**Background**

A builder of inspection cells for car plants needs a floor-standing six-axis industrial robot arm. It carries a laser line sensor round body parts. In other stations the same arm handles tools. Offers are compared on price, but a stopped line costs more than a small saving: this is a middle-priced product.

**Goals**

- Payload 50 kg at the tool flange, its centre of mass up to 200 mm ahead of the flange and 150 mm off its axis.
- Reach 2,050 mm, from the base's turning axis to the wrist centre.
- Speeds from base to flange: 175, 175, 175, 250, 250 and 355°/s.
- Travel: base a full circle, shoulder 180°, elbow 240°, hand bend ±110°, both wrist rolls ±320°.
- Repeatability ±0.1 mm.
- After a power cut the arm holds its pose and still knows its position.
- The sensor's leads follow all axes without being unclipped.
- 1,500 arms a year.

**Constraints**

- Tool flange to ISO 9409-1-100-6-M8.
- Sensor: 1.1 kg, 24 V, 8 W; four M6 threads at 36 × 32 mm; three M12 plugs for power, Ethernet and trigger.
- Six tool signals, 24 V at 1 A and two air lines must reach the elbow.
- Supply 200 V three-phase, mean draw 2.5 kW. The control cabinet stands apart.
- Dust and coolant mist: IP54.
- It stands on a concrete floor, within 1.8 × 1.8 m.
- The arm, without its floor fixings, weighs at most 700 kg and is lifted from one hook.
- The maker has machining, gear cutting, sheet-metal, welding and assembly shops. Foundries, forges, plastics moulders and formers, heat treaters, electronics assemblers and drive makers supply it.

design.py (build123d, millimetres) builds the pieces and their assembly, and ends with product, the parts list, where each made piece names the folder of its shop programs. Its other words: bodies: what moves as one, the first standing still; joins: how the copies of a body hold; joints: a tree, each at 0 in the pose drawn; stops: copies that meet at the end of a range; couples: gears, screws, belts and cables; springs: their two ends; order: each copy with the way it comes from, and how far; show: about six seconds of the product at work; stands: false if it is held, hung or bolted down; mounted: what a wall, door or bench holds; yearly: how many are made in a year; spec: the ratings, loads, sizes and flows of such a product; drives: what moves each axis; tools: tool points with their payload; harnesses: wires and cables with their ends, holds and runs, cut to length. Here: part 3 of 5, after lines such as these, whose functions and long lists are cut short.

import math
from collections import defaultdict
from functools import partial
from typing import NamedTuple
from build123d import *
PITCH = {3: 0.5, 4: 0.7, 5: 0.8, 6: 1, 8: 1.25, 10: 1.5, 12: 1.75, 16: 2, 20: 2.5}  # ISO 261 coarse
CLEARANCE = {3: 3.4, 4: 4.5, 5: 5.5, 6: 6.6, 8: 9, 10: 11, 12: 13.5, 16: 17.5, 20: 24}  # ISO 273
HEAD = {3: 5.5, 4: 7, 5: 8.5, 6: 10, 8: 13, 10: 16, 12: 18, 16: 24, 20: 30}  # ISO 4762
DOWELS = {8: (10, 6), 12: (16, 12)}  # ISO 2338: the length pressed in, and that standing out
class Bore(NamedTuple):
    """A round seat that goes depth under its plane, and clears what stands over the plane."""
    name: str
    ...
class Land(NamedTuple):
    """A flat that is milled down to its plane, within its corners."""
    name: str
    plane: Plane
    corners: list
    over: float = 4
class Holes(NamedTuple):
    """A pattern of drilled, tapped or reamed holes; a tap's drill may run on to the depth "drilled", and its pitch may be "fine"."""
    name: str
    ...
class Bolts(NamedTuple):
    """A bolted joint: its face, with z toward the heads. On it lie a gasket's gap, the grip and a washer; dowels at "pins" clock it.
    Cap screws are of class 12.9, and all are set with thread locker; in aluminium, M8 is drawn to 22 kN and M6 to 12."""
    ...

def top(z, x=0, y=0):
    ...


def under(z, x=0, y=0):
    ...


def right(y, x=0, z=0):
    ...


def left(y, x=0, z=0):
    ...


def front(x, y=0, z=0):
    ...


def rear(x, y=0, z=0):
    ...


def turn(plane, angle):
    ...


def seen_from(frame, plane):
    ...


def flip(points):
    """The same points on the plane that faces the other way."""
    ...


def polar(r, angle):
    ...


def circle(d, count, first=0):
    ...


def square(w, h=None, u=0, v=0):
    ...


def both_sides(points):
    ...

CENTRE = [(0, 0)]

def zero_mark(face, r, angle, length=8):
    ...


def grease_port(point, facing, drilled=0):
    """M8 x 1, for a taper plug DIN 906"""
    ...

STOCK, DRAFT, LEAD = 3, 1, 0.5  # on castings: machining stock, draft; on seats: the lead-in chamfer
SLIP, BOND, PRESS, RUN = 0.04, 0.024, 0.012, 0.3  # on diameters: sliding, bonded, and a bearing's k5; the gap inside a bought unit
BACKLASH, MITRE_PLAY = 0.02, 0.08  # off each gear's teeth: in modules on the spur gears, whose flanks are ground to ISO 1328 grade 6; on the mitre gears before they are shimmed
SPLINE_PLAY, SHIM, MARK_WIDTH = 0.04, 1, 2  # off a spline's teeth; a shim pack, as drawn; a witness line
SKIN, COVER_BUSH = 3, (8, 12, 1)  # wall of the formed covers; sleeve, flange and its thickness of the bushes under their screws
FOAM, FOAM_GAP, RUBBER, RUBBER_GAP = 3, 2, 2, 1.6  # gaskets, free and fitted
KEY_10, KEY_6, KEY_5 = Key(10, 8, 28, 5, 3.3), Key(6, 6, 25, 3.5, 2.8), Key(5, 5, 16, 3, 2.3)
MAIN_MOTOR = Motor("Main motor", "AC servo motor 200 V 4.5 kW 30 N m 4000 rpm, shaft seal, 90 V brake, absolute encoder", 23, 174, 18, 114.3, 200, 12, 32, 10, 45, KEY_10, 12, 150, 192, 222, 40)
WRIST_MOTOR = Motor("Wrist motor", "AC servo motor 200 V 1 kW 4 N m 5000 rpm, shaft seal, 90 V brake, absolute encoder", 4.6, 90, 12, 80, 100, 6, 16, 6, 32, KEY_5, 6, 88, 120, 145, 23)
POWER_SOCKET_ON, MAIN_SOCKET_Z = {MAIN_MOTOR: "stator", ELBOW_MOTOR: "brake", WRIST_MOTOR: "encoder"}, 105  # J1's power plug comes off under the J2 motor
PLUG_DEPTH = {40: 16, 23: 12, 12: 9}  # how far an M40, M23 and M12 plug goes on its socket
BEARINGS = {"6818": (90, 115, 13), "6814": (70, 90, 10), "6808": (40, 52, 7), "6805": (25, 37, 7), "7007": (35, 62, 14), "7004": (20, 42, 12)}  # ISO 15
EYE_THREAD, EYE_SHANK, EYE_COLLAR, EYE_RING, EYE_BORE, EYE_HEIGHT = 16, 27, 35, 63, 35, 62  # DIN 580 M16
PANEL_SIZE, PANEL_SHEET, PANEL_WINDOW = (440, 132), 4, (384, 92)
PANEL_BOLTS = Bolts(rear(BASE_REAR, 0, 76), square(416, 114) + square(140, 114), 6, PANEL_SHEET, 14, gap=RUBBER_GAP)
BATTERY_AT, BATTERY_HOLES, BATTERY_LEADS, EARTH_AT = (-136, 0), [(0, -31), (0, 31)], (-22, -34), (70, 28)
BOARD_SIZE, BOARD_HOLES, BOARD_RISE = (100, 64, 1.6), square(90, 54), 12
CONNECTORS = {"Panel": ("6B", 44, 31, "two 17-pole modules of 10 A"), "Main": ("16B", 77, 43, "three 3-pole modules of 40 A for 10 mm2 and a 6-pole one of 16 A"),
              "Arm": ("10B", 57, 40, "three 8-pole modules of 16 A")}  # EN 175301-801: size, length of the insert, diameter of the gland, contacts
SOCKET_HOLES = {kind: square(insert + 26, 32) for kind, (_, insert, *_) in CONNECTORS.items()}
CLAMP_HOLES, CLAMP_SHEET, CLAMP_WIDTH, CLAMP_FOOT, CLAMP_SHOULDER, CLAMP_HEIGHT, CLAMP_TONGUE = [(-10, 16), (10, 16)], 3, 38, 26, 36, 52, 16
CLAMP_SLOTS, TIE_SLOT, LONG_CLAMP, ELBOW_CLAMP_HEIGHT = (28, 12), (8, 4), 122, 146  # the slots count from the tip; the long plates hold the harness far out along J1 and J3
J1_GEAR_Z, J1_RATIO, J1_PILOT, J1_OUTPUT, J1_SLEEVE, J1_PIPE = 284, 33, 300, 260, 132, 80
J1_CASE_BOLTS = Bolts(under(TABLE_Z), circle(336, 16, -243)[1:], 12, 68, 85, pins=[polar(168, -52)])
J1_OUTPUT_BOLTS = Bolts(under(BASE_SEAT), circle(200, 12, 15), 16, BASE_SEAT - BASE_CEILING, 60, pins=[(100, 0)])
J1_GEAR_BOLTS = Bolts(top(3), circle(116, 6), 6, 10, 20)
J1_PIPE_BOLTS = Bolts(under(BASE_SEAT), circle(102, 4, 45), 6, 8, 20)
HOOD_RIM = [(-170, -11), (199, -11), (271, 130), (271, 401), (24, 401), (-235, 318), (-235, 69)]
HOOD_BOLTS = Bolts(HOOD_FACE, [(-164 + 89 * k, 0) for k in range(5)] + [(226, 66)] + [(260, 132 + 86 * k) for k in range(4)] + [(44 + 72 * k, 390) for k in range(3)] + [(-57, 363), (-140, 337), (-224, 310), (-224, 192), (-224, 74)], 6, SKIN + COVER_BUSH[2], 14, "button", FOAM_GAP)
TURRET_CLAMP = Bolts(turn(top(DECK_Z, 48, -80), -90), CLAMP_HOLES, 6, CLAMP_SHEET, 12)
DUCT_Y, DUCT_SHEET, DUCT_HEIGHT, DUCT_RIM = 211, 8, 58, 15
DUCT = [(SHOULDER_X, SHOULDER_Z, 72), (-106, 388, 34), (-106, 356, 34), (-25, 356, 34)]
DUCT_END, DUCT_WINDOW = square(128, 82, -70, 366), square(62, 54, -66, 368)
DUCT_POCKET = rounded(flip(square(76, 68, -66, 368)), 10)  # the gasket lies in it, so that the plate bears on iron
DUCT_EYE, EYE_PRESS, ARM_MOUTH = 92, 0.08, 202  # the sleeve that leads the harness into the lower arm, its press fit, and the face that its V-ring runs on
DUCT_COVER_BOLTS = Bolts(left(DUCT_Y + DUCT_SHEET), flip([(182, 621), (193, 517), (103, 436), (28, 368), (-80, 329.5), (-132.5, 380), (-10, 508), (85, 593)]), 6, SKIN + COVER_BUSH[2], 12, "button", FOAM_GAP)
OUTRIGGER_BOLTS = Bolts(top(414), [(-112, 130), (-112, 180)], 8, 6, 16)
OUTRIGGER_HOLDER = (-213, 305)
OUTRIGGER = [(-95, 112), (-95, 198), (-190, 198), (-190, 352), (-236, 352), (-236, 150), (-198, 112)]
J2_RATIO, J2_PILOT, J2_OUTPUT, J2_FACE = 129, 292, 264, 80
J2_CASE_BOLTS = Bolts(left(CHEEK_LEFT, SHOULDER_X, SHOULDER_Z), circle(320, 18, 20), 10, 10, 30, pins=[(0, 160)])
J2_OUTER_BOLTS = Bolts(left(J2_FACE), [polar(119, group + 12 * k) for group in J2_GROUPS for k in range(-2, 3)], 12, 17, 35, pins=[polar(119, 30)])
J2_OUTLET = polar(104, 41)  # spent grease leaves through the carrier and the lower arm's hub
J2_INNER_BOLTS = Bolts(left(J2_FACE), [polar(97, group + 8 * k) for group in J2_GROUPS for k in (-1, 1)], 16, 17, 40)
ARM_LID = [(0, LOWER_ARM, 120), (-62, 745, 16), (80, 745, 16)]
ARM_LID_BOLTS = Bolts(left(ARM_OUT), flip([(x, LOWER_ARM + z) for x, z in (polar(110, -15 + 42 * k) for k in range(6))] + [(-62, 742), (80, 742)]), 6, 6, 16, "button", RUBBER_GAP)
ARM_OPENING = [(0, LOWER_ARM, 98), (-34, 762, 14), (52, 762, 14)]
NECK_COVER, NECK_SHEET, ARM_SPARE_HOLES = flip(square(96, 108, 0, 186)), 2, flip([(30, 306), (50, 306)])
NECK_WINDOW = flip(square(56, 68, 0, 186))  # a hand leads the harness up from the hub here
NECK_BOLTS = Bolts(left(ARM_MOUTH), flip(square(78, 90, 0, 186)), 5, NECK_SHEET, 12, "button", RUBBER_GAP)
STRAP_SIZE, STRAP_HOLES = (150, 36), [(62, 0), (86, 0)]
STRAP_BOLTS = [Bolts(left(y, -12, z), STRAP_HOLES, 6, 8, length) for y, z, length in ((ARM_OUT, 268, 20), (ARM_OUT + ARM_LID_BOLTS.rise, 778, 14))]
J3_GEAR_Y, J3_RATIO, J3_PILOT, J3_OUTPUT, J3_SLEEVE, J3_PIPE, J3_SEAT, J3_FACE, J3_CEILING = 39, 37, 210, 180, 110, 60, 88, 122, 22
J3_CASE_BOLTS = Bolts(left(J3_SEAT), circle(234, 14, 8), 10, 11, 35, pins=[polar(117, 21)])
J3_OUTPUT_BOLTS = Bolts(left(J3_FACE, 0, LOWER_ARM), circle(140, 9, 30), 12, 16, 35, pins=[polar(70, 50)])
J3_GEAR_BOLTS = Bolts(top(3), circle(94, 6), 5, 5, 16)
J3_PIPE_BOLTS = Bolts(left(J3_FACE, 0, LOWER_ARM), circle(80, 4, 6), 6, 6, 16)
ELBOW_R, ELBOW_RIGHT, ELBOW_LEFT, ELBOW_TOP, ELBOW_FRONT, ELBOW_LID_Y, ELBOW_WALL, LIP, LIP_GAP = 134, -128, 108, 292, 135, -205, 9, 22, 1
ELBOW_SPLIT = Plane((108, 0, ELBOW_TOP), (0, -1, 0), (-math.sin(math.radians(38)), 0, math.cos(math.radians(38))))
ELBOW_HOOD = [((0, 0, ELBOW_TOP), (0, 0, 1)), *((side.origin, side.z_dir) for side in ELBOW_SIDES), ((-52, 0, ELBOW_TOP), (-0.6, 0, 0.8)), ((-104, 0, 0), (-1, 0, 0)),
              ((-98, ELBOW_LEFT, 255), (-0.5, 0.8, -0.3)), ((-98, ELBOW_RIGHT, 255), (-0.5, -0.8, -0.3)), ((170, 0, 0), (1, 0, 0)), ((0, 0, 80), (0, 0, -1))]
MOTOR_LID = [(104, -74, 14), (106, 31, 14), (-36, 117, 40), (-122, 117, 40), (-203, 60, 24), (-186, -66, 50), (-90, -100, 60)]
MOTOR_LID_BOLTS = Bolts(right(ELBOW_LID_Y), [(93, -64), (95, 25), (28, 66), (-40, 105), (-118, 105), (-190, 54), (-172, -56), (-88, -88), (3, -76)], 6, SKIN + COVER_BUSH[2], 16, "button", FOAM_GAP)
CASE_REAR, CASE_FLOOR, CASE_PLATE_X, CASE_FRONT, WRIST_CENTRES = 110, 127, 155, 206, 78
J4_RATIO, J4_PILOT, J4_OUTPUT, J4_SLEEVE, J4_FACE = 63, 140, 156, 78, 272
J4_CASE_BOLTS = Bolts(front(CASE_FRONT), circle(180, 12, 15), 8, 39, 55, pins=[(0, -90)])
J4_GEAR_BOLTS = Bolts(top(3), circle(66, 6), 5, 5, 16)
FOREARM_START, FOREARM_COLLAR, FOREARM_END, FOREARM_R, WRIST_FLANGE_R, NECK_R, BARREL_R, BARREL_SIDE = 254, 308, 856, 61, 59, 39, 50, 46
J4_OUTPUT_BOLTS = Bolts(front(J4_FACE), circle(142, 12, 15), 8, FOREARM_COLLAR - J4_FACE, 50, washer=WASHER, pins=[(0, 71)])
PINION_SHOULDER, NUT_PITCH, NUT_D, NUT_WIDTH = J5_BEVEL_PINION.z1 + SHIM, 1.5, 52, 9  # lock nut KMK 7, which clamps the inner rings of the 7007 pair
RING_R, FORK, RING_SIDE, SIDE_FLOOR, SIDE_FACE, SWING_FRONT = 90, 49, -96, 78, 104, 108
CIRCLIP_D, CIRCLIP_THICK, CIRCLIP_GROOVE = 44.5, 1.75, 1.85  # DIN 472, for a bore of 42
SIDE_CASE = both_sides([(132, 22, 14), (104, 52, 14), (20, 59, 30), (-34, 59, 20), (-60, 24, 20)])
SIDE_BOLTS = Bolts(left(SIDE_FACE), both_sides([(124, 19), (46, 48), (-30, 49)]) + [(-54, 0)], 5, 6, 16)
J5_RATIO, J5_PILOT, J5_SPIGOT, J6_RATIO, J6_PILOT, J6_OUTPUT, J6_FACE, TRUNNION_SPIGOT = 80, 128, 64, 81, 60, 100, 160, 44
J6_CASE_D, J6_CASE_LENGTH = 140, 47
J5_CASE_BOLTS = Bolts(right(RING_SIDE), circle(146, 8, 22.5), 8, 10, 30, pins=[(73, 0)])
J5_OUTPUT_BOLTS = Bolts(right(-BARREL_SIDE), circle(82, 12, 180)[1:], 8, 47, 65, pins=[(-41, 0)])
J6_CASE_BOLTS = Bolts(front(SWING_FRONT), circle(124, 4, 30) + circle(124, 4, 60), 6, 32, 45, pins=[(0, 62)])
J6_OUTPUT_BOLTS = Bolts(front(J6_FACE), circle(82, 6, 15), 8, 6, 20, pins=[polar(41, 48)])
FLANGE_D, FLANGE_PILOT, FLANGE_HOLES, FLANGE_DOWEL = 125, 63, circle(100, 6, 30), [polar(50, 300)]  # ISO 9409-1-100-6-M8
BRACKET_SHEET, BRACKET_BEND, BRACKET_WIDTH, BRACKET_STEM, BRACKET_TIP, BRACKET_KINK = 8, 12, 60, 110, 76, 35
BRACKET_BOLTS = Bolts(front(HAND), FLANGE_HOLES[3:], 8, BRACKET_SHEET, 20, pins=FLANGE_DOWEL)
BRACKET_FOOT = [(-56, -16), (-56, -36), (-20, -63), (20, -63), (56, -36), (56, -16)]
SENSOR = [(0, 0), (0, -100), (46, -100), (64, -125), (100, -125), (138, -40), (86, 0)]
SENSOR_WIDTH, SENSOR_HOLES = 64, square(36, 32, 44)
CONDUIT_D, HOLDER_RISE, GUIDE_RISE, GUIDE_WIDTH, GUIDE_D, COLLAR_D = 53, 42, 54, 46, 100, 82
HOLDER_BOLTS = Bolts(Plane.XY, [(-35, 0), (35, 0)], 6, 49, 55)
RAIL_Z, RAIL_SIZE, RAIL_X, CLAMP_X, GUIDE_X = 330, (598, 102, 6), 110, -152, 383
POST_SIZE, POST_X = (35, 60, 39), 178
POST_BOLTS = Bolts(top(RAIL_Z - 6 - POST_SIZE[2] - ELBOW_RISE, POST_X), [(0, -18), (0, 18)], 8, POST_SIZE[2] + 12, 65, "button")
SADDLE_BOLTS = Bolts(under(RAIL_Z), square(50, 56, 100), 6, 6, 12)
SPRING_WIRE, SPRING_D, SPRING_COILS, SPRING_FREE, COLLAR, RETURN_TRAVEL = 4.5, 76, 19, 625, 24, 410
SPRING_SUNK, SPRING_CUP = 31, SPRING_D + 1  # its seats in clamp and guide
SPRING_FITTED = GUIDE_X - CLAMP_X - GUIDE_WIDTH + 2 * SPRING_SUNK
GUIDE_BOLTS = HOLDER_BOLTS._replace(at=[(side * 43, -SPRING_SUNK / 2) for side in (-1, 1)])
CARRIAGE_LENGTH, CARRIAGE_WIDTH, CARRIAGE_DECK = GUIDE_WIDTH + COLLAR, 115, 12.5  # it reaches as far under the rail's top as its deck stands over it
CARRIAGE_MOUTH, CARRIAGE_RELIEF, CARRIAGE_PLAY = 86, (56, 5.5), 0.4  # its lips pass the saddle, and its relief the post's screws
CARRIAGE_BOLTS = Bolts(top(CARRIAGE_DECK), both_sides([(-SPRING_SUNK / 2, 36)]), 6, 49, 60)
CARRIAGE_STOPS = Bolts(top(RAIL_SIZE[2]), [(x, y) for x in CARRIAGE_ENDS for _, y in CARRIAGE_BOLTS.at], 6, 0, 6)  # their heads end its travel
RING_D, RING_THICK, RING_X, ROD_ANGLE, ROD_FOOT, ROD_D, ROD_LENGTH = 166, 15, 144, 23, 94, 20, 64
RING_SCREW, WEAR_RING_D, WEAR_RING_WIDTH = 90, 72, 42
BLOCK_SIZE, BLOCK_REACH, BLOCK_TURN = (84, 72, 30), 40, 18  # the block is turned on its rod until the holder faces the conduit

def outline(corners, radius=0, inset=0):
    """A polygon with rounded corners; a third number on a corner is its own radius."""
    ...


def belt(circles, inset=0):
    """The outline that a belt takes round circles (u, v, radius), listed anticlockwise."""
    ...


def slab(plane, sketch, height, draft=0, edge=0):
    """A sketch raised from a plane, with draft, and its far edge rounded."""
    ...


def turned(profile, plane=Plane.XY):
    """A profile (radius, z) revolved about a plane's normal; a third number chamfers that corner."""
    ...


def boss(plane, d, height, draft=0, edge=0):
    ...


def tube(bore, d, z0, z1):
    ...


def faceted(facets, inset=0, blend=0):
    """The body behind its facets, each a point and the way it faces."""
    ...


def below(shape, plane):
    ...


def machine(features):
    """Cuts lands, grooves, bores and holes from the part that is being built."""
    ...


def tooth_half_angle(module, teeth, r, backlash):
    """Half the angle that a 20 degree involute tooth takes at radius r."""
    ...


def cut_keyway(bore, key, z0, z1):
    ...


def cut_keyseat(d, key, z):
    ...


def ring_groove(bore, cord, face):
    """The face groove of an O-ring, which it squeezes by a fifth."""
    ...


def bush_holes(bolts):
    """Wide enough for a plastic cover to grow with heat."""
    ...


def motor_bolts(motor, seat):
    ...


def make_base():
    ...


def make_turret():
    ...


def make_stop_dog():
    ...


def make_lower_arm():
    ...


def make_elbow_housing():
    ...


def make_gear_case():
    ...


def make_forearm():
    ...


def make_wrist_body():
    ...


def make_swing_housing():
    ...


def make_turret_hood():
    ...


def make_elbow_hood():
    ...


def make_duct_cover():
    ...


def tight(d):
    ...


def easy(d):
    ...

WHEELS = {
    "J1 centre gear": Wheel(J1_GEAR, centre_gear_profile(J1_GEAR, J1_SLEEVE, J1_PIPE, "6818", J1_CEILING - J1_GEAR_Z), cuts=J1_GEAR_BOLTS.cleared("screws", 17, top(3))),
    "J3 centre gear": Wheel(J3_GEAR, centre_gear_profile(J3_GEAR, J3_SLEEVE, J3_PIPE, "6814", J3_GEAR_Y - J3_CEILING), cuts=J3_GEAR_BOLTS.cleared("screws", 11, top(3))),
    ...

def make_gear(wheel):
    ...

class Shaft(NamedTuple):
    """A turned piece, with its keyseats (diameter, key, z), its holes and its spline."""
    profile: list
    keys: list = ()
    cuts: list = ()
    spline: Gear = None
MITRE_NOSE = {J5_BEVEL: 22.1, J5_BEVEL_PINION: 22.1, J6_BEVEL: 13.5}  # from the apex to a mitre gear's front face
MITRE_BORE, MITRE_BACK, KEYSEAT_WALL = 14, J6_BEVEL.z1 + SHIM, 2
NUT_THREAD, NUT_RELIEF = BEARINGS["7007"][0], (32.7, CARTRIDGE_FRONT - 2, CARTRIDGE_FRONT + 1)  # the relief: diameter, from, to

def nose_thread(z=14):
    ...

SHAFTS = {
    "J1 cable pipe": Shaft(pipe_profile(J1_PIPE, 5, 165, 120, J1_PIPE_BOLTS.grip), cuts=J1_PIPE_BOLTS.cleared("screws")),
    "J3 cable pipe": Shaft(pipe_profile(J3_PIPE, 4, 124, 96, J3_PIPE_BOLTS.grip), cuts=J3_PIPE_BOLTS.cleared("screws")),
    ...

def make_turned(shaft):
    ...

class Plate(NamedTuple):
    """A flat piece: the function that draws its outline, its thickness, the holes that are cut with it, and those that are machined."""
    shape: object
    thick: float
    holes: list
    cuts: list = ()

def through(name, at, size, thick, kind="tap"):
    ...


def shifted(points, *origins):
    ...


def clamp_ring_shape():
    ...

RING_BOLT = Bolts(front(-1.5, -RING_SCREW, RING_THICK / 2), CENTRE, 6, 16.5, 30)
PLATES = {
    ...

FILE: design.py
    "Arm lid": Plate(lambda: belt(flip(ARM_LID)), ARM_LID_BOLTS.grip, ARM_LID_BOLTS.cleared("screws"), STRAP_BOLTS[1].tapped("strap screws", ARM_LID_BOLTS.grip, face=seen_from(ARM_LID_BOLTS.seat, STRAP_BOLTS[1].face))),
    "Motor lid": Plate(lambda: outline(MOTOR_LID), SKIN, bush_holes(MOTOR_LID_BOLTS)),
    "Side cover": Plate(lambda: outline(SIDE_CASE), SIDE_BOLTS.grip, [], SIDE_BOLTS.cleared("screws")),
    "Outrigger": Plate(lambda: outline(OUTRIGGER, 8), 6, OUTRIGGER_BOLTS.cleared("screws"), [through("holder screws", [(OUTRIGGER_HOLDER[0] + v, OUTRIGGER_HOLDER[1] + u) for u, v in HOLDER_BOLTS.at], 6, 6)]),
    "Conduit strap": Plate(lambda: outline(square(*STRAP_SIZE, 26), 4), 8, [], [*STRAP_BOLTS[0].cleared("screws"), through("holder screws", HOLDER_BOLTS.at, 6, 8)]),
    "Rail": Plate(lambda: outline(square(*RAIL_SIZE[:2], RAIL_X), 5), RAIL_SIZE[2], [Holes("post screws", top(RAIL_SIZE[2], POST_X), POST_BOLTS.at, CLEARANCE[8], RAIL_SIZE[2])],
                  [through("guide, stop and saddle screws", [(GUIDE_X - v, u) for u, v in GUIDE_BOLTS.at] + CARRIAGE_STOPS.at + SADDLE_BOLTS.at, 6, RAIL_SIZE[2])]),
    "Rail saddle": Plate(lambda: outline(square(138, 80, 129), 5), 6, [*SADDLE_BOLTS.cleared("rail screws"), Holes("post screws", top(6, POST_X), POST_BOLTS.at, CLEARANCE[8], 6)]),
    "Clamp ring": Plate(clamp_ring_shape, RING_THICK, [], [Bore("case bore", top(RING_THICK), J6_CASE_D, RING_THICK, J6_CASE_D - 2, fit=True), Holes("rod", front(ROD_FOOT, 0, RING_THICK / 2), CENTRE, 10, 17, "tap"),
                                                          Holes("clamp screw", RING_BOLT.face.offset(RING_BOLT.grip), CENTRE, CLEARANCE[6], 13.5), Holes("clamp thread", rear(-15, -RING_SCREW, RING_THICK / 2), CENTRE, 6, 13.5, "tap")])}


def frame_shape(outside, inside):
    with BuildSketch() as sketch:
        add(outside)
        add(inside, mode=Mode.SUBTRACT)
    return sketch.sketch


def elbow_ledge(inset, blend):
    """The elbow hood's outline where it stands on the housing."""
    return ELBOW_SPLIT.to_local_coords(below(faceted(ELBOW_HOOD, inset, blend), ELBOW_SPLIT)).faces().sort_by(Axis.Z)[-1]


def rubber_holes(bolts):
    return [through("screws", bolts.at, 7, RUBBER, "drill")]


# Closed-cell foam under the thin covers, whose screws stop on bushes; solid rubber under the steel plates
GASKETS = {
    "Turret hood gasket": Plate(lambda: frame_shape(outline(HOOD_RIM, 14), outline(HOOD_RIM, 6, 20)), FOAM, bush_holes(HOOD_BOLTS)),
    "Duct cover gasket": Plate(lambda: frame_shape(belt(flip(DUCT)), belt(flip(DUCT), DUCT_RIM + SKIN)), FOAM, bush_holes(DUCT_COVER_BOLTS)),
    "Motor lid gasket": Plate(lambda: frame_shape(outline(MOTOR_LID), outline(MOTOR_LID, inset=23)), FOAM, bush_holes(MOTOR_LID_BOLTS)),
    "Elbow hood gasket": Plate(lambda: frame_shape(elbow_ledge(0, 12), elbow_ledge(SKIN + LIP_GAP, 8)), FOAM, []),
    "Panel gasket": Plate(lambda: frame_shape(outline(square(*PANEL_SIZE), 8), outline(square(*PANEL_WINDOW), 10, -4)), RUBBER, rubber_holes(PANEL_BOLTS)),
    "Duct plate gasket": Plate(lambda: frame_shape(outline(DUCT_POCKET, inset=0.5), outline(flip(DUCT_WINDOW), 12)), RUBBER, []),
    "Neck cover gasket": Plate(lambda: frame_shape(outline(NECK_COVER, 8), outline(NECK_WINDOW, 12)), RUBBER, rubber_holes(NECK_BOLTS)),
    "Arm lid gasket": Plate(lambda: frame_shape(belt(flip(ARM_LID)), belt(flip(ARM_OPENING), -2)), RUBBER, rubber_holes(ARM_LID_BOLTS))}


def make_plate(plate, machined=True):
    with BuildPart() as part:
        extrude(plate.shape(), plate.thick, dir=(0, 0, 1))
        machine(plate.holes)
        machine(plate.cuts if machined else [])
    return part.part


def make_clamp_plate(height):
    """The angle that the harness is tied to"""
    with BuildPart() as part:
        section = [(0, 0, 2 * CLAMP_SHEET), (CLAMP_FOOT, 0), (CLAMP_FOOT, CLAMP_SHEET), (CLAMP_SHEET, CLAMP_SHEET, CLAMP_SHEET), (CLAMP_SHEET, height), (0, height)]
        add(slab(front(-CLAMP_WIDTH / 2), outline(section), CLAMP_WIDTH))
        for side in (-1, 1):
            notch = [(side * CLAMP_WIDTH / 2, height - CLAMP_SHOULDER), (side * CLAMP_WIDTH / 2, height), (side * CLAMP_TONGUE / 2, height), (side * CLAMP_TONGUE / 2, height - CLAMP_SHOULDER + 4)]
            add(slab(right(CLAMP_SHEET), outline(notch), CLAMP_SHEET), mode=Mode.SUBTRACT)
        for z in CLAMP_SLOTS:
            add(slab(right(CLAMP_SHEET), outline(square(*TIE_SLOT, 0, height - z)), CLAMP_SHEET), mode=Mode.SUBTRACT)
        machine(TURRET_CLAMP.cleared("screws"))
    return part.part


BRACKET_MID = BRACKET_BEND + BRACKET_SHEET / 2
SENSOR_SEAT = Plane(Pos(0, BRACKET_MID, BRACKET_STEM) * Rot(-BRACKET_KINK, 0, 0) * Plane((0, -BRACKET_BEND - BRACKET_SHEET, 0), (0, 0, 1), (0, 1, 0)).location)
SENSOR_BOLTS = Bolts(SENSOR_SEAT, SENSOR_HOLES, 6, BRACKET_SHEET, 16, "button")
LEAD_TIE = turn(left(BRACKET_SHEET / 2, 14, 96), -45)  # the sensor's leads cross the stem aslant, along -y of this plane
BRACKET_CUTS = [BRACKET_BOLTS.cleared("flange screws")[0], through("dowel", FLANGE_DOWEL, 8, BRACKET_SHEET, "ream"), Holes("cable tie", LEAD_TIE, [(-8, 0), (8, 0)], 6.6, BRACKET_SHEET)] + SENSOR_BOLTS.cleared("sensor screws", face=SENSOR_SEAT)


def make_sensor_bracket():
    with BuildPart() as part:
        with BuildLine(Plane.YZ) as path:
            heel = JernArc((-BRACKET_MID, BRACKET_SHEET / 2), (1, 0), BRACKET_MID, 90)
            stem = Line(heel @ 1, (0, BRACKET_STEM))
            kink = JernArc(stem @ 1, (0, 1), BRACKET_MID, -BRACKET_KINK)
            PolarLine(kink @ 1, BRACKET_TIP, 90 - BRACKET_KINK)
        with BuildSketch(left(-BRACKET_MID, 0, BRACKET_SHEET / 2)):
            Rectangle(BRACKET_WIDTH, BRACKET_SHEET)
        sweep(path=path.wire())
        extrude(outline(BRACKET_FOOT, 5), BRACKET_SHEET, dir=(0, 0, 1))
        machine(BRACKET_CUTS)
    return part.part


POST_CUTS = [Holes("screws", top(POST_SIZE[2]), POST_BOLTS.at, CLEARANCE[8], POST_SIZE[2])]
BLOCK_PLAN = square(*BLOCK_SIZE[:2], 0, BLOCK_REACH / 2)
BLOCK_SCREW = right(BLOCK_PLAN[0][1], 0, BLOCK_SIZE[2] / 2)
BLOCK_CUTS = [Holes("rod", top(BLOCK_SIZE[2]), CENTRE, ROD_D + 0.1, BLOCK_SIZE[2], "ream"), *HOLDER_BOLTS.tapped("holder screws", 18, face=top(BLOCK_SIZE[2], 0, BLOCK_REACH)), Holes("set screw", BLOCK_SCREW, CENTRE, 8, 10, "tap")]


def make_rail_post():
    with BuildPart() as part:
        Box(*POST_SIZE, align=(Align.CENTER, Align.CENTER, Align.MIN))
        machine(POST_CUTS)
    return part.part


def make_rod_block():
    with BuildPart() as part:
        extrude(outline(BLOCK_PLAN), BLOCK_SIZE[2], dir=(0, 0, 1))
        machine(BLOCK_CUTS)
    return part.part


CARRIAGE_PLAN = square(CARRIAGE_LENGTH, CARRIAGE_WIDTH, COLLAR / 2)
CARRIAGE_SLOT = (RAIL_SIZE[1] + 2 * CARRIAGE_PLAY, RAIL_SIZE[2] + CARRIAGE_PLAY)
CARRIAGE_CUTS = [Land("mouth", under(0), square(CARRIAGE_LENGTH + 48, CARRIAGE_MOUTH, COLLAR / 2), CARRIAGE_DECK),
                 Land("relief", under(CARRIAGE_RELIEF[1]), square(CARRIAGE_LENGTH + 48, CARRIAGE_RELIEF[0], COLLAR / 2), CARRIAGE_RELIEF[1]), Holes("clamp screws", under(0), CARRIAGE_BOLTS.at, 6, CARRIAGE_DECK, "tap")]


def make_carriage():
    """The shoe of the conduit's rear clamp; its lips reach round the edges of the rail."""
    with BuildPart() as part:
        add(slab(top(-CARRIAGE_DECK), outline(CARRIAGE_PLAN), 2 * CARRIAGE_DECK))
        add(slab(under(0), outline(square(CARRIAGE_LENGTH, CARRIAGE_SLOT[0], COLLAR / 2)), CARRIAGE_SLOT[1]), mode=Mode.SUBTRACT)
        machine(CARRIAGE_CUTS)
    return part.part


def make_return_spring():
    return turned(tube(SPRING_D - 2 * SPRING_WIRE, SPRING_D, 0, SPRING_FITTED))


def make_encoder_board():
    """It shares out the encoders' 5 V and their back-up supply"""
    with BuildPart() as part:
        extrude(outline(square(*BOARD_SIZE[:2])), BOARD_SIZE[2], dir=(0, 0, 1))
        with Locations(*BOARD_HOLES):
            Hole(1.6)
    return part.part


# ---------------------------------------------------------------- bought units and standard parts

class Reducer(NamedTuple):
    """A cycloidal reducer with its own main bearings and seal. Its case bears on z = 0. Flanges, screw patterns and ratio are estimated for its size"""
    sold_as: str
    ratio: float
    torques: tuple  # rated, and allowed for speeding up, N m
    kg: tuple
    case_rings: list  # O-rings: bore, cord, and the face of the groove
    carrier_rings: list
    balls: tuple  # of the two main bearings: pitch circle, ball, and each row's z
    case: Shaft
    carrier: Shaft
    input: Shaft
    input_balls: tuple = ()  # likewise, where it is sold with its input shaft on bearings
    crossed: bool = False  # its main bearing is one row of crossed rollers
    outlet: tuple = ()  # the grease port in its case, beyond the last main bearing: angle, z
    ways: list = ()  # where grease passes along its cranks, from the input side to that port

    @property
    def ports(self):
        r = max(point[0] for point in self.case.profile)
        return [grease_port((*polar(r, angle), z), polar(1, angle), r - self.balls[0] / 2) for angle, z in [self.outlet] * bool(self.outlet)]


def hollow_carrier(d, pipe, sleeve, z0, z1, step):
    return [(pipe / 2, step + RUN), (sleeve / 2 + RUN, step + RUN), (sleeve / 2 + RUN, z0), (easy(d), z0), (easy(d), z1, LEAD), (pipe / 2, z1, LEAD)]


def sleeve_shaft(bore, d, z0, z1, bolts):
    return Shaft(tube(bore, d - SLIP, z0, z1), cuts=bolts.tapped("gear screws", face=under(z0)))


J4_LENGTH, GREASE_WAY = J4_FACE - CASE_FRONT, 10
REDUCERS = {
    "J1": Reducer("hollow cycloidal reducer, size 260C, ratio 33", J1_RATIO, (2548, 6370), (27, 22, 3), [(302, 3, under(0))], [(84, 2, top(90))], (J1_OUTPUT, 18, (2, 56)),
                  Shaft([(J1_OUTPUT / 2 + RUN, -13), (easy(J1_PILOT), -13, 1), (easy(J1_PILOT), 0), (185, 0), (185, 82, 2), (J1_OUTPUT / 2 + RUN, 82)], cuts=[*J1_CASE_BOLTS.cleared("screws", 82), zero_mark(top(82), 185, 90)._replace(depth=8)]),
                  Shaft(hollow_carrier(J1_OUTPUT, J1_PIPE, J1_SLEEVE, -13, 90, 35), cuts=J1_OUTPUT_BOLTS.tapped("screws", face=top(90)) + J1_PIPE_BOLTS.tapped("pipe screws", face=top(90))),
                  sleeve_shaft(J1_PIPE + 4, J1_SLEEVE, -22, 35, J1_GEAR_BOLTS), outlet=(38, 70), ways=circle(226, 3, 30)),
    "J2": Reducer("cycloidal reducer, size 320E, ratio 129", J2_RATIO, (3136, 7840), (11, 29, 1), [(295, 3, under(0))], [(160, 3, top(52)), (14, 2, top(52, *J2_OUTLET))], (J2_OUTPUT, 12, (-12, 22)),
                  Shaft([(J2_OUTPUT / 2 + RUN, -25), (easy(J2_PILOT), -25, 1), (easy(J2_PILOT), 0), (172, 0), (172, 20, 1), (146, 20), (146, 42), (J2_OUTPUT / 2 + RUN, 42)], cuts=[*J2_CASE_BOLTS.cleared("screws", 20), zero_mark(top(20), 172, 0, 4)._replace(depth=4)]),
                  Shaft([(25 + RUN, -22), (easy(J2_OUTPUT), -22), (easy(J2_OUTPUT), 52, LEAD), (25 + RUN, 52)], cuts=J2_OUTER_BOLTS.tapped("screws", face=top(52)) + J2_INNER_BOLTS.tapped("screws", face=top(52))),
                  Shaft([(16, -58, LEAD), (25, -58), (25, 0), (18, 6), (18, 27), (6.5, 27), (6.5, -22), (16, -22)]), ways=[J2_OUTLET]),
    "J3": Reducer("hollow cycloidal reducer, size 120C, ratio 37", J3_RATIO, (1176, 2940), (8, 9, 2), [(211, 3, under(0))], [(64, 2, top(34))], (J3_OUTPUT, 12, (-25, 1)),
                  Shaft([(J3_OUTPUT / 2 + RUN, -34), (easy(J3_PILOT), -34, 1), (easy(J3_PILOT), 0), (128, 0), (128, 22, 1), (J3_OUTPUT / 2 + RUN, 22)], cuts=[*J3_CASE_BOLTS.cleared("screws", 22), zero_mark(top(22), 128, 180, 4)._replace(depth=4)]),
                  Shaft(hollow_carrier(J3_OUTPUT, J3_PIPE, J3_SLEEVE, -32, 34, -8), cuts=J3_OUTPUT_BOLTS.tapped("screws", face=top(34)) + J3_PIPE_BOLTS.tapped("pipe screws", face=top(34))),
                  sleeve_shaft(J3_PIPE + 4, J3_SLEEVE, -52, -8, J3_GEAR_BOLTS), outlet=(98, 12), ways=circle(154, 3, 10)),
    "J4": Reducer("hollow cycloidal reducer, size 200, ratio 63, with crossed-roller output bearing for a tilting moment of 3300 N m", J4_RATIO, (712, 1100), (5.5, 7.5, 2), [(146, 2.5, under(0))], [(116, 2, top(J4_LENGTH))], (J4_OUTPUT, 9, (24,)),
                  Shaft([(J4_SLEEVE / 2 + RUN, -6), (easy(J4_PILOT), -6, LEAD), (easy(J4_PILOT), 0), (100, 0), (100, 46, 1), (J4_OUTPUT / 2 + RUN, 46), (J4_OUTPUT / 2 + RUN, 6), (J4_SLEEVE / 2 + RUN, 6)],
                        cuts=[*J4_CASE_BOLTS.cleared("screws", 46), zero_mark(top(46), 100, 180, 18), Holes("grease ways", top(6), circle(112, 24), GREASE_WAY, 12)]),
                  Shaft([(J4_SLEEVE / 2 + RUN, 6 + RUN), (easy(J4_OUTPUT), 6 + RUN), (easy(J4_OUTPUT), J4_LENGTH, LEAD), (J4_SLEEVE / 2 + RUN, J4_LENGTH)], cuts=J4_OUTPUT_BOLTS.tapped("screws", face=top(J4_LENGTH))),
                  sleeve_shaft(44, J4_SLEEVE, -32, 58, J4_GEAR_BOLTS), crossed=True, outlet=(270, 36), ways=circle(112, 3)),
    "J5": Reducer("cycloidal reducer, size 42N, ratio 81 (80 at the case), as a gearhead with its input shaft on bearings", J5_RATIO, (412, 1029), (2.8, 2.9, 0.4), [(129, 2, under(0)), (116, 2, top(7))], [(93, 1.5, under(-50))], (2 * BARREL_R, 7, (-38, -12)),
                  Shaft([(BARREL_R + RUN, -46), (easy(J5_PILOT), -46, 1), (easy(J5_PILOT), 0), (RING_R - 1, 0), (RING_R - 1, 7), (easy(112), 7), (easy(112), 9), (8 + RUN, 9), (8 + RUN, 6 + RUN), (BARREL_R + RUN, 6 + RUN)],
                        cuts=[*J5_CASE_BOLTS.cleared("screws"), Holes("access", top(9), circle(82, 12), 17, 3)]),
                  Shaft([(23, -54), (easy(J5_SPIGOT), -54, LEAD), (easy(J5_SPIGOT), -50), (BARREL_R, -50), (BARREL_R, 6), (18 + RUN, 6), (18 + RUN, -40), (23, -40)], cuts=J5_OUTPUT_BOLTS.cleared("screws", 56, top(-50))),
                  Shaft([(0, -64), (easy(30), -64, LEAD), (easy(30), SHIM - 42), (18, SHIM - 42), (18, 0), (8, 0), (8, 9), (0, 9)], [(30, KEY_5, -51)]), (36, 7, (-35, -7))),
    "J6": Reducer("cycloidal reducer, size 25N, ratio 81, as a gearhead with its input shaft on bearings", J6_RATIO, (245, 612), (2, 2, 0.1), [(100, 2, under(0))], [(64, 2, top(52))], (J6_OUTPUT, 7, (13, 30)),
                  Shaft([(23, -4), (easy(J6_PILOT), -4, LEAD), (easy(J6_PILOT), 0), (easy(J6_CASE_D), 0), (easy(J6_CASE_D), J6_CASE_LENGTH, LEAD), (J6_OUTPUT / 2 + RUN, J6_CASE_LENGTH), (J6_OUTPUT / 2 + RUN, 6), (12.5, 6), (12.5, 4), (23, 4)], cuts=[*J6_CASE_BOLTS.cleared("screws", J6_CASE_LENGTH), zero_mark(top(J6_CASE_LENGTH), J6_CASE_D / 2, 180)]),
                  Shaft([(11 + RUN, 6 + RUN), (easy(J6_OUTPUT), 6 + RUN), (easy(J6_OUTPUT), 52, LEAD), (11 + RUN, 52)], cuts=J6_OUTPUT_BOLTS.tapped("screws", face=top(52))),
                  Shaft([(0, -14), (easy(MITRE_BORE), -14, LEAD), (easy(MITRE_BORE), 5 + SHIM), (11, 5 + SHIM), (11, 44), (0, 44)], [(MITRE_BORE, KEY_5, -3)], [nose_thread(-14)]), (22, 7, (12, 39)))}


def cut_raceways(d, ball, rows, crossed=False):
    with Locations(*[(0, 0, z) for z in rows]):
        add(make_ball_row(d, ball + RUN, crossed), mode=Mode.SUBTRACT)


def make_reducer_case(reducer):
    with BuildPart() as part:
        add(make_turned(reducer.case))
        machine([ring_groove(*ring) for ring in reducer.case_rings] + reducer.ports)
        cut_raceways(*reducer.balls, reducer.crossed)
    return part.part


def make_reducer_carrier(reducer):
    with BuildPart() as part:
        add(make_turned(reducer.carrier))
        machine([ring_groove(*ring) for ring in reducer.carrier_rings])
        start, finish = (pick(point[1] for point in reducer.carrier.profile) for pick in (min, max))
        if reducer.outlet:  # the gallery that gathers the ways
            finish = reducer.outlet[1] + 3.5
            add(turned(tube(2 * math.hypot(*reducer.ways[0]) + 4, reducer.balls[0], finish - 7, finish)), mode=Mode.SUBTRACT)
        machine([Holes("grease ways", under(start), flip(reducer.ways), GREASE_WAY, finish - start)] * bool(reducer.ways))
        cut_raceways(*reducer.balls, reducer.crossed)
        if reducer.input_balls:
            cut_raceways(*reducer.input_balls)
    return part.part


def make_reducer_input(reducer):
    with BuildPart() as part:
        add(make_turned(reducer.input))
        if reducer.input_balls:
            cut_raceways(*reducer.input_balls)
    return part.part

def make_ball_row(d, ball, crossed=False):
    """The balls or crossed rollers of a reducer's bearing, as one ring"""
    with BuildPart() as part:
        if crossed:
            add(turned(shifted(circle(ball * math.sqrt(2), 4), (d / 2, 0))))
        else:
            Torus(d / 2, ball / 2)
    return part.part


def make_j2_input_gear():
    with BuildPart() as part:
        add(make_turned(REDUCERS["J2"].input))
        cut_keyway(MAIN_MOTOR.shaft, KEY_10, -58, -22)
    return part.part


def octagon(flats):
    return outline(circle(flats / math.cos(math.pi / 8), 8, 22.5), 3)


def motor_bearing(m):
    """Bore, outside and width of a motor's two bearings, and where each begins."""
    width = round(m.shaft / 2)
    return m.shaft + 4, 2 * m.shaft + 8, width, (2, m.stator - width - 2)


def motor_ring(m):
    return round(m.pilot + 2), 2 if m.frame > 100 else 1.5, under(0)


def motor_sockets(m):
    """The faces of the power and the encoder socket, x the way that the cable leaves."""
    if m is WRIST_MOTOR:
        return [Plane((x, 0, m.encoder), (0, -1, 0), (0, 0, 1)) for x in (-12, 16)]
    return [Plane((m.frame / 2 - 1.5, 0, z), (0, -1, 0), (1, 0, 0)) for z in (MAIN_SOCKET_Z if m is MAIN_MOTOR else (m.stator + m.brake) / 2, (m.brake + m.encoder) / 2)]


def power_socket(m, host):
    return [boss(motor_sockets(m)[0], m.plug, PLUG_DEPTH[m.plug])] * (POWER_SOCKET_ON[m] == host)


def make_motor_stator(m):
    bore, d, width, (first, second) = motor_bearing(m)
    with BuildPart() as part:
        with BuildSketch():
            Rectangle(m.frame, m.frame)
            Circle(m.circle / 2 + HEAD[m.screw] * 0.75, mode=Mode.INTERSECT)
        extrude(amount=m.flange)
        extrude(octagon(m.frame - 3), m.stator, dir=(0, 0, 1))
        add([turned([(0, -5), (easy(m.pilot), -5, LEAD), (easy(m.pilot), 0), (0, 0)]), *power_socket(m, "stator")])
        for room in ((bore + 2 * RUN, -5, m.stator), (d, first, first + width), (m.frame / 2 + 2, first + width + 1.5, second - 1.5), (d, second, second + width)):
            add(turned(tube(0, *room)), mode=Mode.SUBTRACT)
        machine([ring_groove(*motor_ring(m)), *motor_bolts(m, Plane.XY).cleared("screws")])
    return part.part


def make_motor_bearing(m):
    bore, d, width, _ = motor_bearing(m)
    return turned(tube(bore + SLIP, d - SLIP, 0.1, width - 0.1))


def make_motor_brake(m):
    with BuildPart() as part:
        add(slab(top(m.stator), octagon(m.frame - 3), m.brake - m.stator))
        add(power_socket(m, "brake"))
        add(turned([(0, m.stator), (m.frame / 3, m.stator), (m.frame / 3, m.stator + 10), (m.shaft / 2 + RUN, m.stator + 10), (m.shaft / 2 + RUN, m.brake), (0, m.brake)]), mode=Mode.SUBTRACT)
    return part.part


def make_motor_encoder(m):
    signal = motor_sockets(m)[1]
    with BuildPart() as part:
        add(slab(top(m.brake), octagon(m.frame - 6), 4))
        add(slab(top(m.brake), octagon(0.76 * m.frame), m.encoder - m.brake, edge=2))
        add(power_socket(m, "encoder") or slab(signal.offset(-24), outline(square(26, 22), 3), 24))
        add(boss(signal, 12, PLUG_DEPTH[12]))
        add(boss(top(m.brake), m.frame / 2, 14), mode=Mode.SUBTRACT)
    return part.part


def rotor_thread(m):
    return [Holes("end screw", under(-m.reach), CENTRE, m.end_screw, 2 * m.end_screw + 8, "tap")]


def make_motor_rotor(m):
    """Shaft, magnet pack, brake disc and code disc."""
    bore, _, width, (first, second) = motor_bearing(m)
    steps = [(easy(m.shaft), -m.shoulder), (bore / 2, first + width + 2), (m.frame / 4, second - 2), (bore / 2, m.stator + 3), (m.frame / 3 - 2, m.stator + 9), (m.shaft / 2, m.brake + 6), (m.frame / 4 - 3, m.brake + 8)]
    starts = [-m.reach] + [z for _, z in steps]
    with BuildPart() as part:
        add(turned([(0, -m.reach), *[point for (r, z), start in zip(steps, starts) for point in ((r, start), (r, z))], (0, starts[-1])]))
        cut_keyseat(m.shaft, m.key, -(m.shoulder + m.reach) / 2)
        machine(rotor_thread(m))
    return part.part


PLUGS = {40: (46, 58, 56), 23: (26, 34, 28), 12: (16, 26, 20)}  # by thread: body, height, reach of the spout


def make_angled_plug(thread, d, height, reach):
    """Body and coupling nut, as one piece"""
    with BuildPart() as part:
        add(boss(Plane.XY, d, height, edge=3))
        add(boss(front(0, 0, height - d / 2), d * 0.7, reach))
        add(boss(Plane.XY, thread, PLUG_DEPTH[thread] + 1), mode=Mode.SUBTRACT)
    return part.part


def mitre_set_screw(gear):
    return Holes("set screw", left(21.5, 0, gear.z1 - 16), CENTRE, 5, 7, "tap")


def make_mitre_gear(gear, bore, hub, key, cuts=()):
    """Straight mitre gear with its apex at the origin; z0 is the face width and z1 the mounting distance."""
    cone, m = gear.pitch * math.sqrt(2), gear.module
    toe = 1 - gear.z0 / cone
    on_cone = lambda height, share=1: ((gear.pitch + height / math.sqrt(2)) * share, (gear.pitch - height / math.sqrt(2)) * share)
    virtual, floor = gear.teeth * math.sqrt(2), -1.6 * m
    flank = [polar(cone + h, 180 / virtual - tooth_half_angle(m, virtual, cone + h, MITRE_PLAY)) for h in (-1.25 * m, -0.6 * m, 0, 0.5 * m, 1.1 * m)]
    with BuildPart() as gap:
        for share in (toe - 0.05, 1.05):
            with BuildSketch(Plane((gear.pitch * share, 0, gear.pitch * share), (1, 0, -1), (1, 0, 1))):
                add(outline(both_sides([((h - cone) * share, w * share) for h, w in flank[::-1]])))
        loft(ruled=True)
    with BuildPart() as part:
        add(turned([(bore / 2, MITRE_NOSE[gear]), (on_cone(floor, toe)[0], MITRE_NOSE[gear]), on_cone(m, toe), on_cone(m), on_cone(floor), (hub / 2, on_cone(floor)[1] + 2), (hub / 2, gear.z1 - 2), (hub / 2 - 2, gear.z1), (bore / 2, gear.z1, LEAD)]))
        cut_keyway(bore, key, 0, gear.z1)
        machine(cuts)
        with PolarLocations(0, gear.teeth, 180 / gear.teeth):
            add(gap.part, mode=Mode.SUBTRACT)
    return part.part


def make_key(key):
    with BuildPart() as part:
        with BuildSketch():
            SlotOverall(key.length, key.width)
        extrude(amount=key.height)
    return part.part


def make_bearing_ring(code, inner):
    bore, d, width = BEARINGS[code]
    race = bore + 0.32 * (d - bore)
    track = lambda r: [(r, 0), (r, width / 2 - 1), (r + 1, width / 2), (r, width / 2 + 1), (r, width)]
    return turned([(bore / 2, width), (bore / 2, 0), *track(race / 2)] if inner else [((d - BOND) / 2, width, 0.3), ((d - BOND) / 2, 0, 0.3), *track(race / 2 + RUN)])


def make_lip_seal(bore, d, width):
    """As sold: the jacket is larger than its seat, and the lip smaller than its shaft."""
    return turned([(bore / 2 + 1.5, 0), (d / 2 + 0.15, 0), (d / 2 + 0.15, width), (d / 2 - 2, width), (d / 2 - 2, 2), (bore / 2 + 3, 2), (bore / 2 + 2.5, width - 1), (bore / 2 - 0.4, width - 2)])


def make_lock_nut():
    with BuildPart() as part:
        add(turned([(NUT_THREAD / 2, 0), (21.5, 0), (NUT_D / 2, 2.5), (NUT_D / 2, NUT_WIDTH, LEAD), (NUT_THREAD / 2, NUT_WIDTH)]))
        with PolarLocations(NUT_D / 2, 4):  # for the hook spanner
            Box(4, 5, 2 * NUT_WIDTH, mode=Mode.SUBTRACT)
    return part.part


def make_circlip():
    with BuildPart() as part:
        with BuildSketch():
            Circle(CIRCLIP_D / 2)
            with Locations((0.8, 0)):
                Circle(19, mode=Mode.SUBTRACT)
            Rectangle(CIRCLIP_D, 15, align=(Align.MIN, Align.CENTER), mode=Mode.SUBTRACT)
            with Locations(*both_sides([polar(18, 31)])):  # the eyes for the pliers
                Circle(2.8)
                Circle(1.25, mode=Mode.SUBTRACT)
        extrude(amount=CIRCLIP_THICK)
    return part.part


def make_v_ring():
    """Stretched over the sleeve from a free bore of 81, with its back at z = 0; bore and lip are drawn into what they press on."""
    r, lip = easy(DUCT_EYE), DUCT_Y - ARM_MOUTH + 0.3
    return turned([(r - 1, 0), (r + 4, 0), (r + 6, 5), (r + 1.5, 5.5), (r + 6, lip - 0.8), (r + 5.6, lip), (r, 6.8), (r - 1, 4.5)])


def make_cover_bush():
    (sleeve, flange, thick), length = COVER_BUSH, FOAM_GAP + SKIN
    return turned([(3.1, 0), (sleeve / 2, 0), (sleeve / 2, length), (flange / 2, length), (flange / 2, length + thick), (3.1, length + thick)])


def make_o_ring(bore, cord):
    with BuildPart() as part:
        Torus((bore + cord) / 2, cord / 2)
    return part.part


def hexagon(flats):
    return outline(circle(flats / math.cos(math.pi / 6), 6))


def make_screw(head, size, length):
    r, tip = size / 2, [(0, -length), (size / 2, -length, 0.6), (size / 2, 0)]
    with BuildPart() as part:
        if head == "hexagon":
            add(turned([*tip, (0, 0)]))
            extrude(hexagon(1.5 * size), 0.625 * size, dir=(0, 0, 1))
        else:
            high = size if head == "cap" else 0.55 * size
            crown = [(HEAD[size] / 2, 0), (HEAD[size] / 2, high, 0.1 * size)] if head == "cap" else [(1.8 * r, 0), (1.8 * r, 0.2 * high), (1.4 * r, 0.7 * high), (r, high)]
            add(turned([*tip, *crown, (0, high)]))
            add(slab(under(high), hexagon(size * (0.8 if head == "cap" else 0.62)), 0.55 * high), mode=Mode.SUBTRACT)
    return part.part


def make_socket_part(profile, flats, depth):
    """A round standard part with a hexagon socket in its top."""
    with BuildPart() as part:
        add(turned(profile))
        add(slab(under(profile[-1][1]), hexagon(flats), depth), mode=Mode.SUBTRACT)
    return part.part


def make_hexagon_part(profile, flats, z0, height, bore=0):
    """A round standard part with a hexagon for a spanner."""
    with BuildPart() as part:
        add(turned(profile))
        add(slab(top(z0), hexagon(flats), height))
        if bore:
            Hole(bore / 2)
    return part.part


def make_diamond_pin(d):
    """The end that stands out is a sliding fit, and bears on two narrow lands, at +y and -y."""
    shank, head = DOWELS[d]
    with BuildPart() as part:
        add(turned([(0, 0), (tight(d), 0, LEAD), (tight(d), shank), (easy(d), shank), (easy(d), shank + head, LEAD), (0, shank + head)]))
        with BuildSketch(top(shank)):
            Circle(d)
            Polygon((0.4 * d, 0), (0, 0.58 * d), (-0.4 * d, 0), (0, -0.58 * d), mode=Mode.SUBTRACT)
        extrude(amount=head, mode=Mode.SUBTRACT)
    return part.part


def make_eye_bolt():
    r, collar = EYE_THREAD / 2, EYE_COLLAR / 2
    with BuildPart() as part:
        with Locations(right(0, 0, EYE_HEIGHT - EYE_RING / 2)):
            Torus((EYE_RING + EYE_BORE) / 4, (EYE_RING - EYE_BORE) / 4)
        add(turned([(0, -EYE_SHANK), (r, -EYE_SHANK, 1), (r, 0), (collar, 0), (collar, 4), (10, 12), (0, 12)]))
    return part.part


def make_panel_socket(kind):
    insert = CONNECTORS[kind][1]
    with BuildPart() as part:
        add(slab(Plane.XY, outline(square(insert + 36, 43), 4), 4))
        add(slab(Plane.XY, outline(square(insert + 16, 43), 6), 29))
        add(slab(under(0), outline(square(insert, 27), 2), 12))
        add(slab(under(29), outline(square(insert + 2, 30), 3), 12), mode=Mode.SUBTRACT)
        for side in (right(-21.5), left(21.5)):  # the pegs for the locking lever
            add(boss(side.shift_origin(side.origin + (0, 0, 16)), 12, 4))
        machine(Bolts(Plane.XY, SOCKET_HOLES[kind], 4, 4, 8).cleared("screws"))
    return part.part


def make_socket_cover():
    insert = CONNECTORS["Panel"][1]
    with BuildPart() as part:
        add(slab(top(29), outline(square(insert + 16, 43), 6), 8, edge=2))
        add(slab(under(29), outline(square(insert + 2, 30), 3), 4))
    return part.part


def make_socket_lever():
    """The bail that draws the cover down."""
    with BuildPart() as part:
        add(slab(right(25), outline([(-10, 7), (10, 7), (30, 25), (30, 41), (16, 41), (10, 35), (-24, 35), (-24, 25)], 3), 50))
        add(slab(Plane.XY, outline(square(62, 43.4)), 37), mode=Mode.SUBTRACT)
        add(boss(right(25, 0, 16), 12, 50), mode=Mode.SUBTRACT)
    return part.part


def make_cable_hood(kind):
    _, insert, gland, _ = CONNECTORS[kind]
    with BuildPart() as part:
        add(slab(Plane.XY, outline(square(insert + 16, 44), 6), 50, edge=2))
        add(slab(under(0), outline(square(insert + 2, 30), 3), 12))
        add(boss(top(48), gland, 24, edge=2))
    return part.part


CELLS_AT, CELL_D, CELL_LENGTH, BATTERY_BOX = square(36), 33, 61.5, (78, 66)  # IEC R20


def make_battery_box():
    with BuildPart() as part:
        add(slab(Plane.XY, outline(square(BATTERY_BOX[0]), 6), BATTERY_BOX[1]))
        add(boss(under(0, *BATTERY_LEADS), 9, PANEL_SHEET + 1))  # the sleeve that takes its leads through the panel
        mouth = top(BATTERY_BOX[1])
        machine([Holes("cells", mouth, CELLS_AT, CELL_D + 1.4, CELL_LENGTH), *Bolts(Plane.XY, BATTERY_HOLES, 4, 4, 8).cleared("screws", BATTERY_BOX[1]), Holes("lid screw", mouth, CENTRE, 4, 12, "tap")])
    return part.part


def make_battery_lid():
    with BuildPart() as part:
        add(slab(Plane.XY, outline(square(BATTERY_BOX[0]), 6), 4, edge=1.5))
        Hole(CLEARANCE[4] / 2)
    return part.part


def make_conduit_holder(rise, d, width, bore, bolts=HOLDER_BOLTS, cuffs=False):
    """Two halves that its screws close round the conduit, as one piece"""
    with BuildPart() as part:
        with BuildSketch(right(width / 2)):
            add(outline(square(d + 1, rise, 0, rise / 2)))
            with Locations((0, rise)):
                Circle(d / 2)
                Circle(bore / 2, mode=Mode.SUBTRACT)
        extrude(amount=width)
        for side in (left(width / 2, 0, rise), right(-width / 2, 0, rise)):
            if cuffs:
                add(turned([(bore / 2, 0), (32, 0), (32, 14), (39, 14), (39, 24, 2), (bore / 2, 24)], side))
        if bore > CONDUIT_D:  # a guide has the spring's seat behind, and a flared mouth in front
            machine([Bore("spring seat", left(width / 2, 0, rise), SPRING_CUP, SPRING_SUNK)])
            add(turned([(0, -14), (bore / 2, -14), (bore / 2 + 5, 0), (0, 0)], right(-width / 2, 0, rise)), mode=Mode.SUBTRACT)
        machine(bolts.cleared("screws", rise + d / 2))
    return part.part


def make_spring_clamp():
    """Two halves whose ribs lock in the corrugations, as one piece"""
    rise, face = GUIDE_RISE - CARRIAGE_DECK, GUIDE_WIDTH / 2
    with BuildPart() as part:
        add(turned([(0, -face), (GUIDE_D / 2, -face, 3), (GUIDE_D / 2, face, 3), (COLLAR_D / 2, face), (COLLAR_D / 2, face + COLLAR), (0, face + COLLAR)], front(0, 0, rise)))
        add(slab(Plane.XY, outline(square(GUIDE_WIDTH, GUIDE_D + 1)), rise))
        split(bisect_by=Plane.XY)
        add(boss(front(-face, 0, rise), CONDUIT_D, 2 * CARRIAGE_LENGTH), mode=Mode.SUBTRACT)
        machine([Bore("spring seat", front(face + COLLAR, 0, rise), SPRING_CUP, COLLAR + SPRING_SUNK), *CARRIAGE_BOLTS.cleared("screws", rise + GUIDE_D / 2)])
        add(turned(tube(CONDUIT_D, SPRING_D - 2 * SPRING_WIRE - 1, face - SPRING_SUNK, face), front(0, 0, rise)))  # the nose grips the conduit inside the spring
    return part.part


def make_wear_ring():
    """Two half shells that clip into the corrugations, as one piece"""
    with BuildPart() as part:
        add(turned(tube(CONDUIT_D, WEAR_RING_D, -WEAR_RING_WIDTH / 2, WEAR_RING_WIDTH / 2)))
        fillet(part.edges().filter_by(GeomType.CIRCLE).sort_by(SortBy.RADIUS)[-2:], 7)
    return part.part


SENSOR_PORTS = Plane((112, 0, -20), (52, 0, -40), (40, 0, 52))
SENSOR_PORTS_AT = [(-16, -16), (16, -4), (-8, 18)]


def make_sensor():
    with BuildPart() as part:
        add(slab(right(SENSOR_WIDTH / 2), outline(SENSOR, 4), SENSOR_WIDTH))
        machine(SENSOR_BOLTS.tapped("screws", face=Plane.XY) + [Holes("camera window", under(-100, 23), CENTRE, 32, 2), Holes("laser window", under(-125, 82), CENTRE, 22, 2)])
        with Locations(SENSOR_PORTS), Locations(*SENSOR_PORTS_AT):
            add(boss(Plane.XY, 12, PLUG_DEPTH[12]))
    return part.part


# ---------------------------------------------------------------- the list of pieces

YELLOW, GREY, BLACK, RED = "#f7d400 paint", "#4b4d4c paint", "#141414 paint", "#d22f27 plastic"
PIECES, MAKERS = {}, {}


def made(name, maker, material, finish, **more):
    MAKERS[name], PIECES[name] = maker, {"folder": name.lower().replace(" ", "_"), "material": material, "finish": finish, **more}


def bought(name, maker, sold_as, **more):
    MAKERS[name], PIECES[name] = maker, {"bought": sold_as, **more}
    return name


def threads(cuts):
    """The tapped holes among a piece's features."""
    return [{"male": False, "d": f.d, "pitch": f.pitch, "from": list(f.plane.from_local_coords((u, v, 0))), "to": list(f.plane.from_local_coords((u, v, -f.depth)))}
            for f in cuts if isinstance(f, Holes) and f.kind == "tap" for u, v in f.at]


def thread(d, length, male=True, plane=Plane.XY, pitch=None):
    return [{"male": male, "d": d, "pitch": pitch or PITCH[d], "from": list(plane.origin), "to": list(plane.offset(length).origin)}]


def plug_pitch(d):
    return 1.5 if d == 40 else 1


made("Base", make_base, "cast iron", GREY)
made("Turret", make_turret, "ductile iron", YELLOW)
made("Lower arm", make_lower_arm, "ductile iron", YELLOW)
for name, maker in (("Elbow housing", make_elbow_housing), ("Gear case", make_gear_case), ("Forearm", make_forearm), ("Wrist body", make_wrist_body), ("Swing housing", make_swing_housing)):
    made(name, maker, "aluminium A356", YELLOW)  # in temper T6
for name, maker in (("Turret hood", make_turret_hood), ("Elbow hood", make_elbow_hood), ("Duct cover", make_duct_cover)):
    made(name, maker, "ABS", "#f7d400 plastic")
for name, wheel in WHEELS.items():
    made(name, partial(make_gear, wheel), "case-hardening steel 16MnCr5", "steel")
for name, shaft in SHAFTS.items():
    made(name, partial(make_turned, shaft), "alloy steel 42CrMo4" if shaft.keys or shaft.spline or name == "Stop post" else "steel C45",
         "blackened steel" if name in ("J5 cover", "Stop post", "Tool flange", "J2 cable sleeve") else "zinc steel" if name == "Conduit rod" else "steel")
for name, sheet in GASKETS.items():
    made(name, partial(make_plate, sheet), "foam" if sheet.thick == FOAM else "rubber NBR", "black rubber")
for name, material, finish in (("Floor plate", "mild steel S235", "#38383a paint"), ("Connector panel", "mild steel S235", GREY), ("Duct plate", "mild steel S235", YELLOW), ("Arm lid", "mild steel S235", YELLOW), ("Neck cover", "mild steel S235", YELLOW),
                               ("Motor lid", "aluminium 5052-H32", YELLOW), ("Side cover", "aluminium 5052-H32", YELLOW), ("Outrigger", "structural steel S355", BLACK),
                               ("Conduit strap", "structural steel S355", BLACK), ("Rail", "structural steel S355", "zinc steel"), ("Rail saddle", "structural steel S355", BLACK), ("Clamp ring", "aluminium 6061-T6", "aluminium")):
    made(name, partial(make_plate, PLATES[name]), material, finish)
PIECES["Conduit rod"]["threads"], PIECES["Clamp ring"]["threads"] = thread(10, -11, plane=top(-3)), threads(PLATES["Clamp ring"].cuts)
PIECES["J5 pinion shaft"]["threads"] = thread(NUT_THREAD, NUT_RELIEF[1] - PINION_SHOULDER, plane=top(PINION_SHOULDER), pitch=NUT_PITCH)
CLAMPS = {"Clamp plate": CLAMP_HEIGHT, "Long clamp plate": LONG_CLAMP, "Elbow clamp plate": ELBOW_CLAMP_HEIGHT}
for name, height in CLAMPS.items():
    made(name, partial(make_clamp_plate, height), "mild steel S235", "zinc steel")
made("Sensor bracket", make_sensor_bracket, "aluminium 5052-H32", "aluminium")
made("Rail post", make_rail_post, "aluminium 6061-T6", GREY)
made("Rod block", make_rod_block, "aluminium 6061-T6", "aluminium")
made("Return spring", make_return_spring, "stainless steel 304", "stainless steel")
made("Encoder board", make_encoder_board, "FR4", "green plastic")
made("Stop dog", make_stop_dog, "alloy steel 42CrMo4", YELLOW)
made("Carriage", make_carriage, "acetal (POM)", "black plastic")
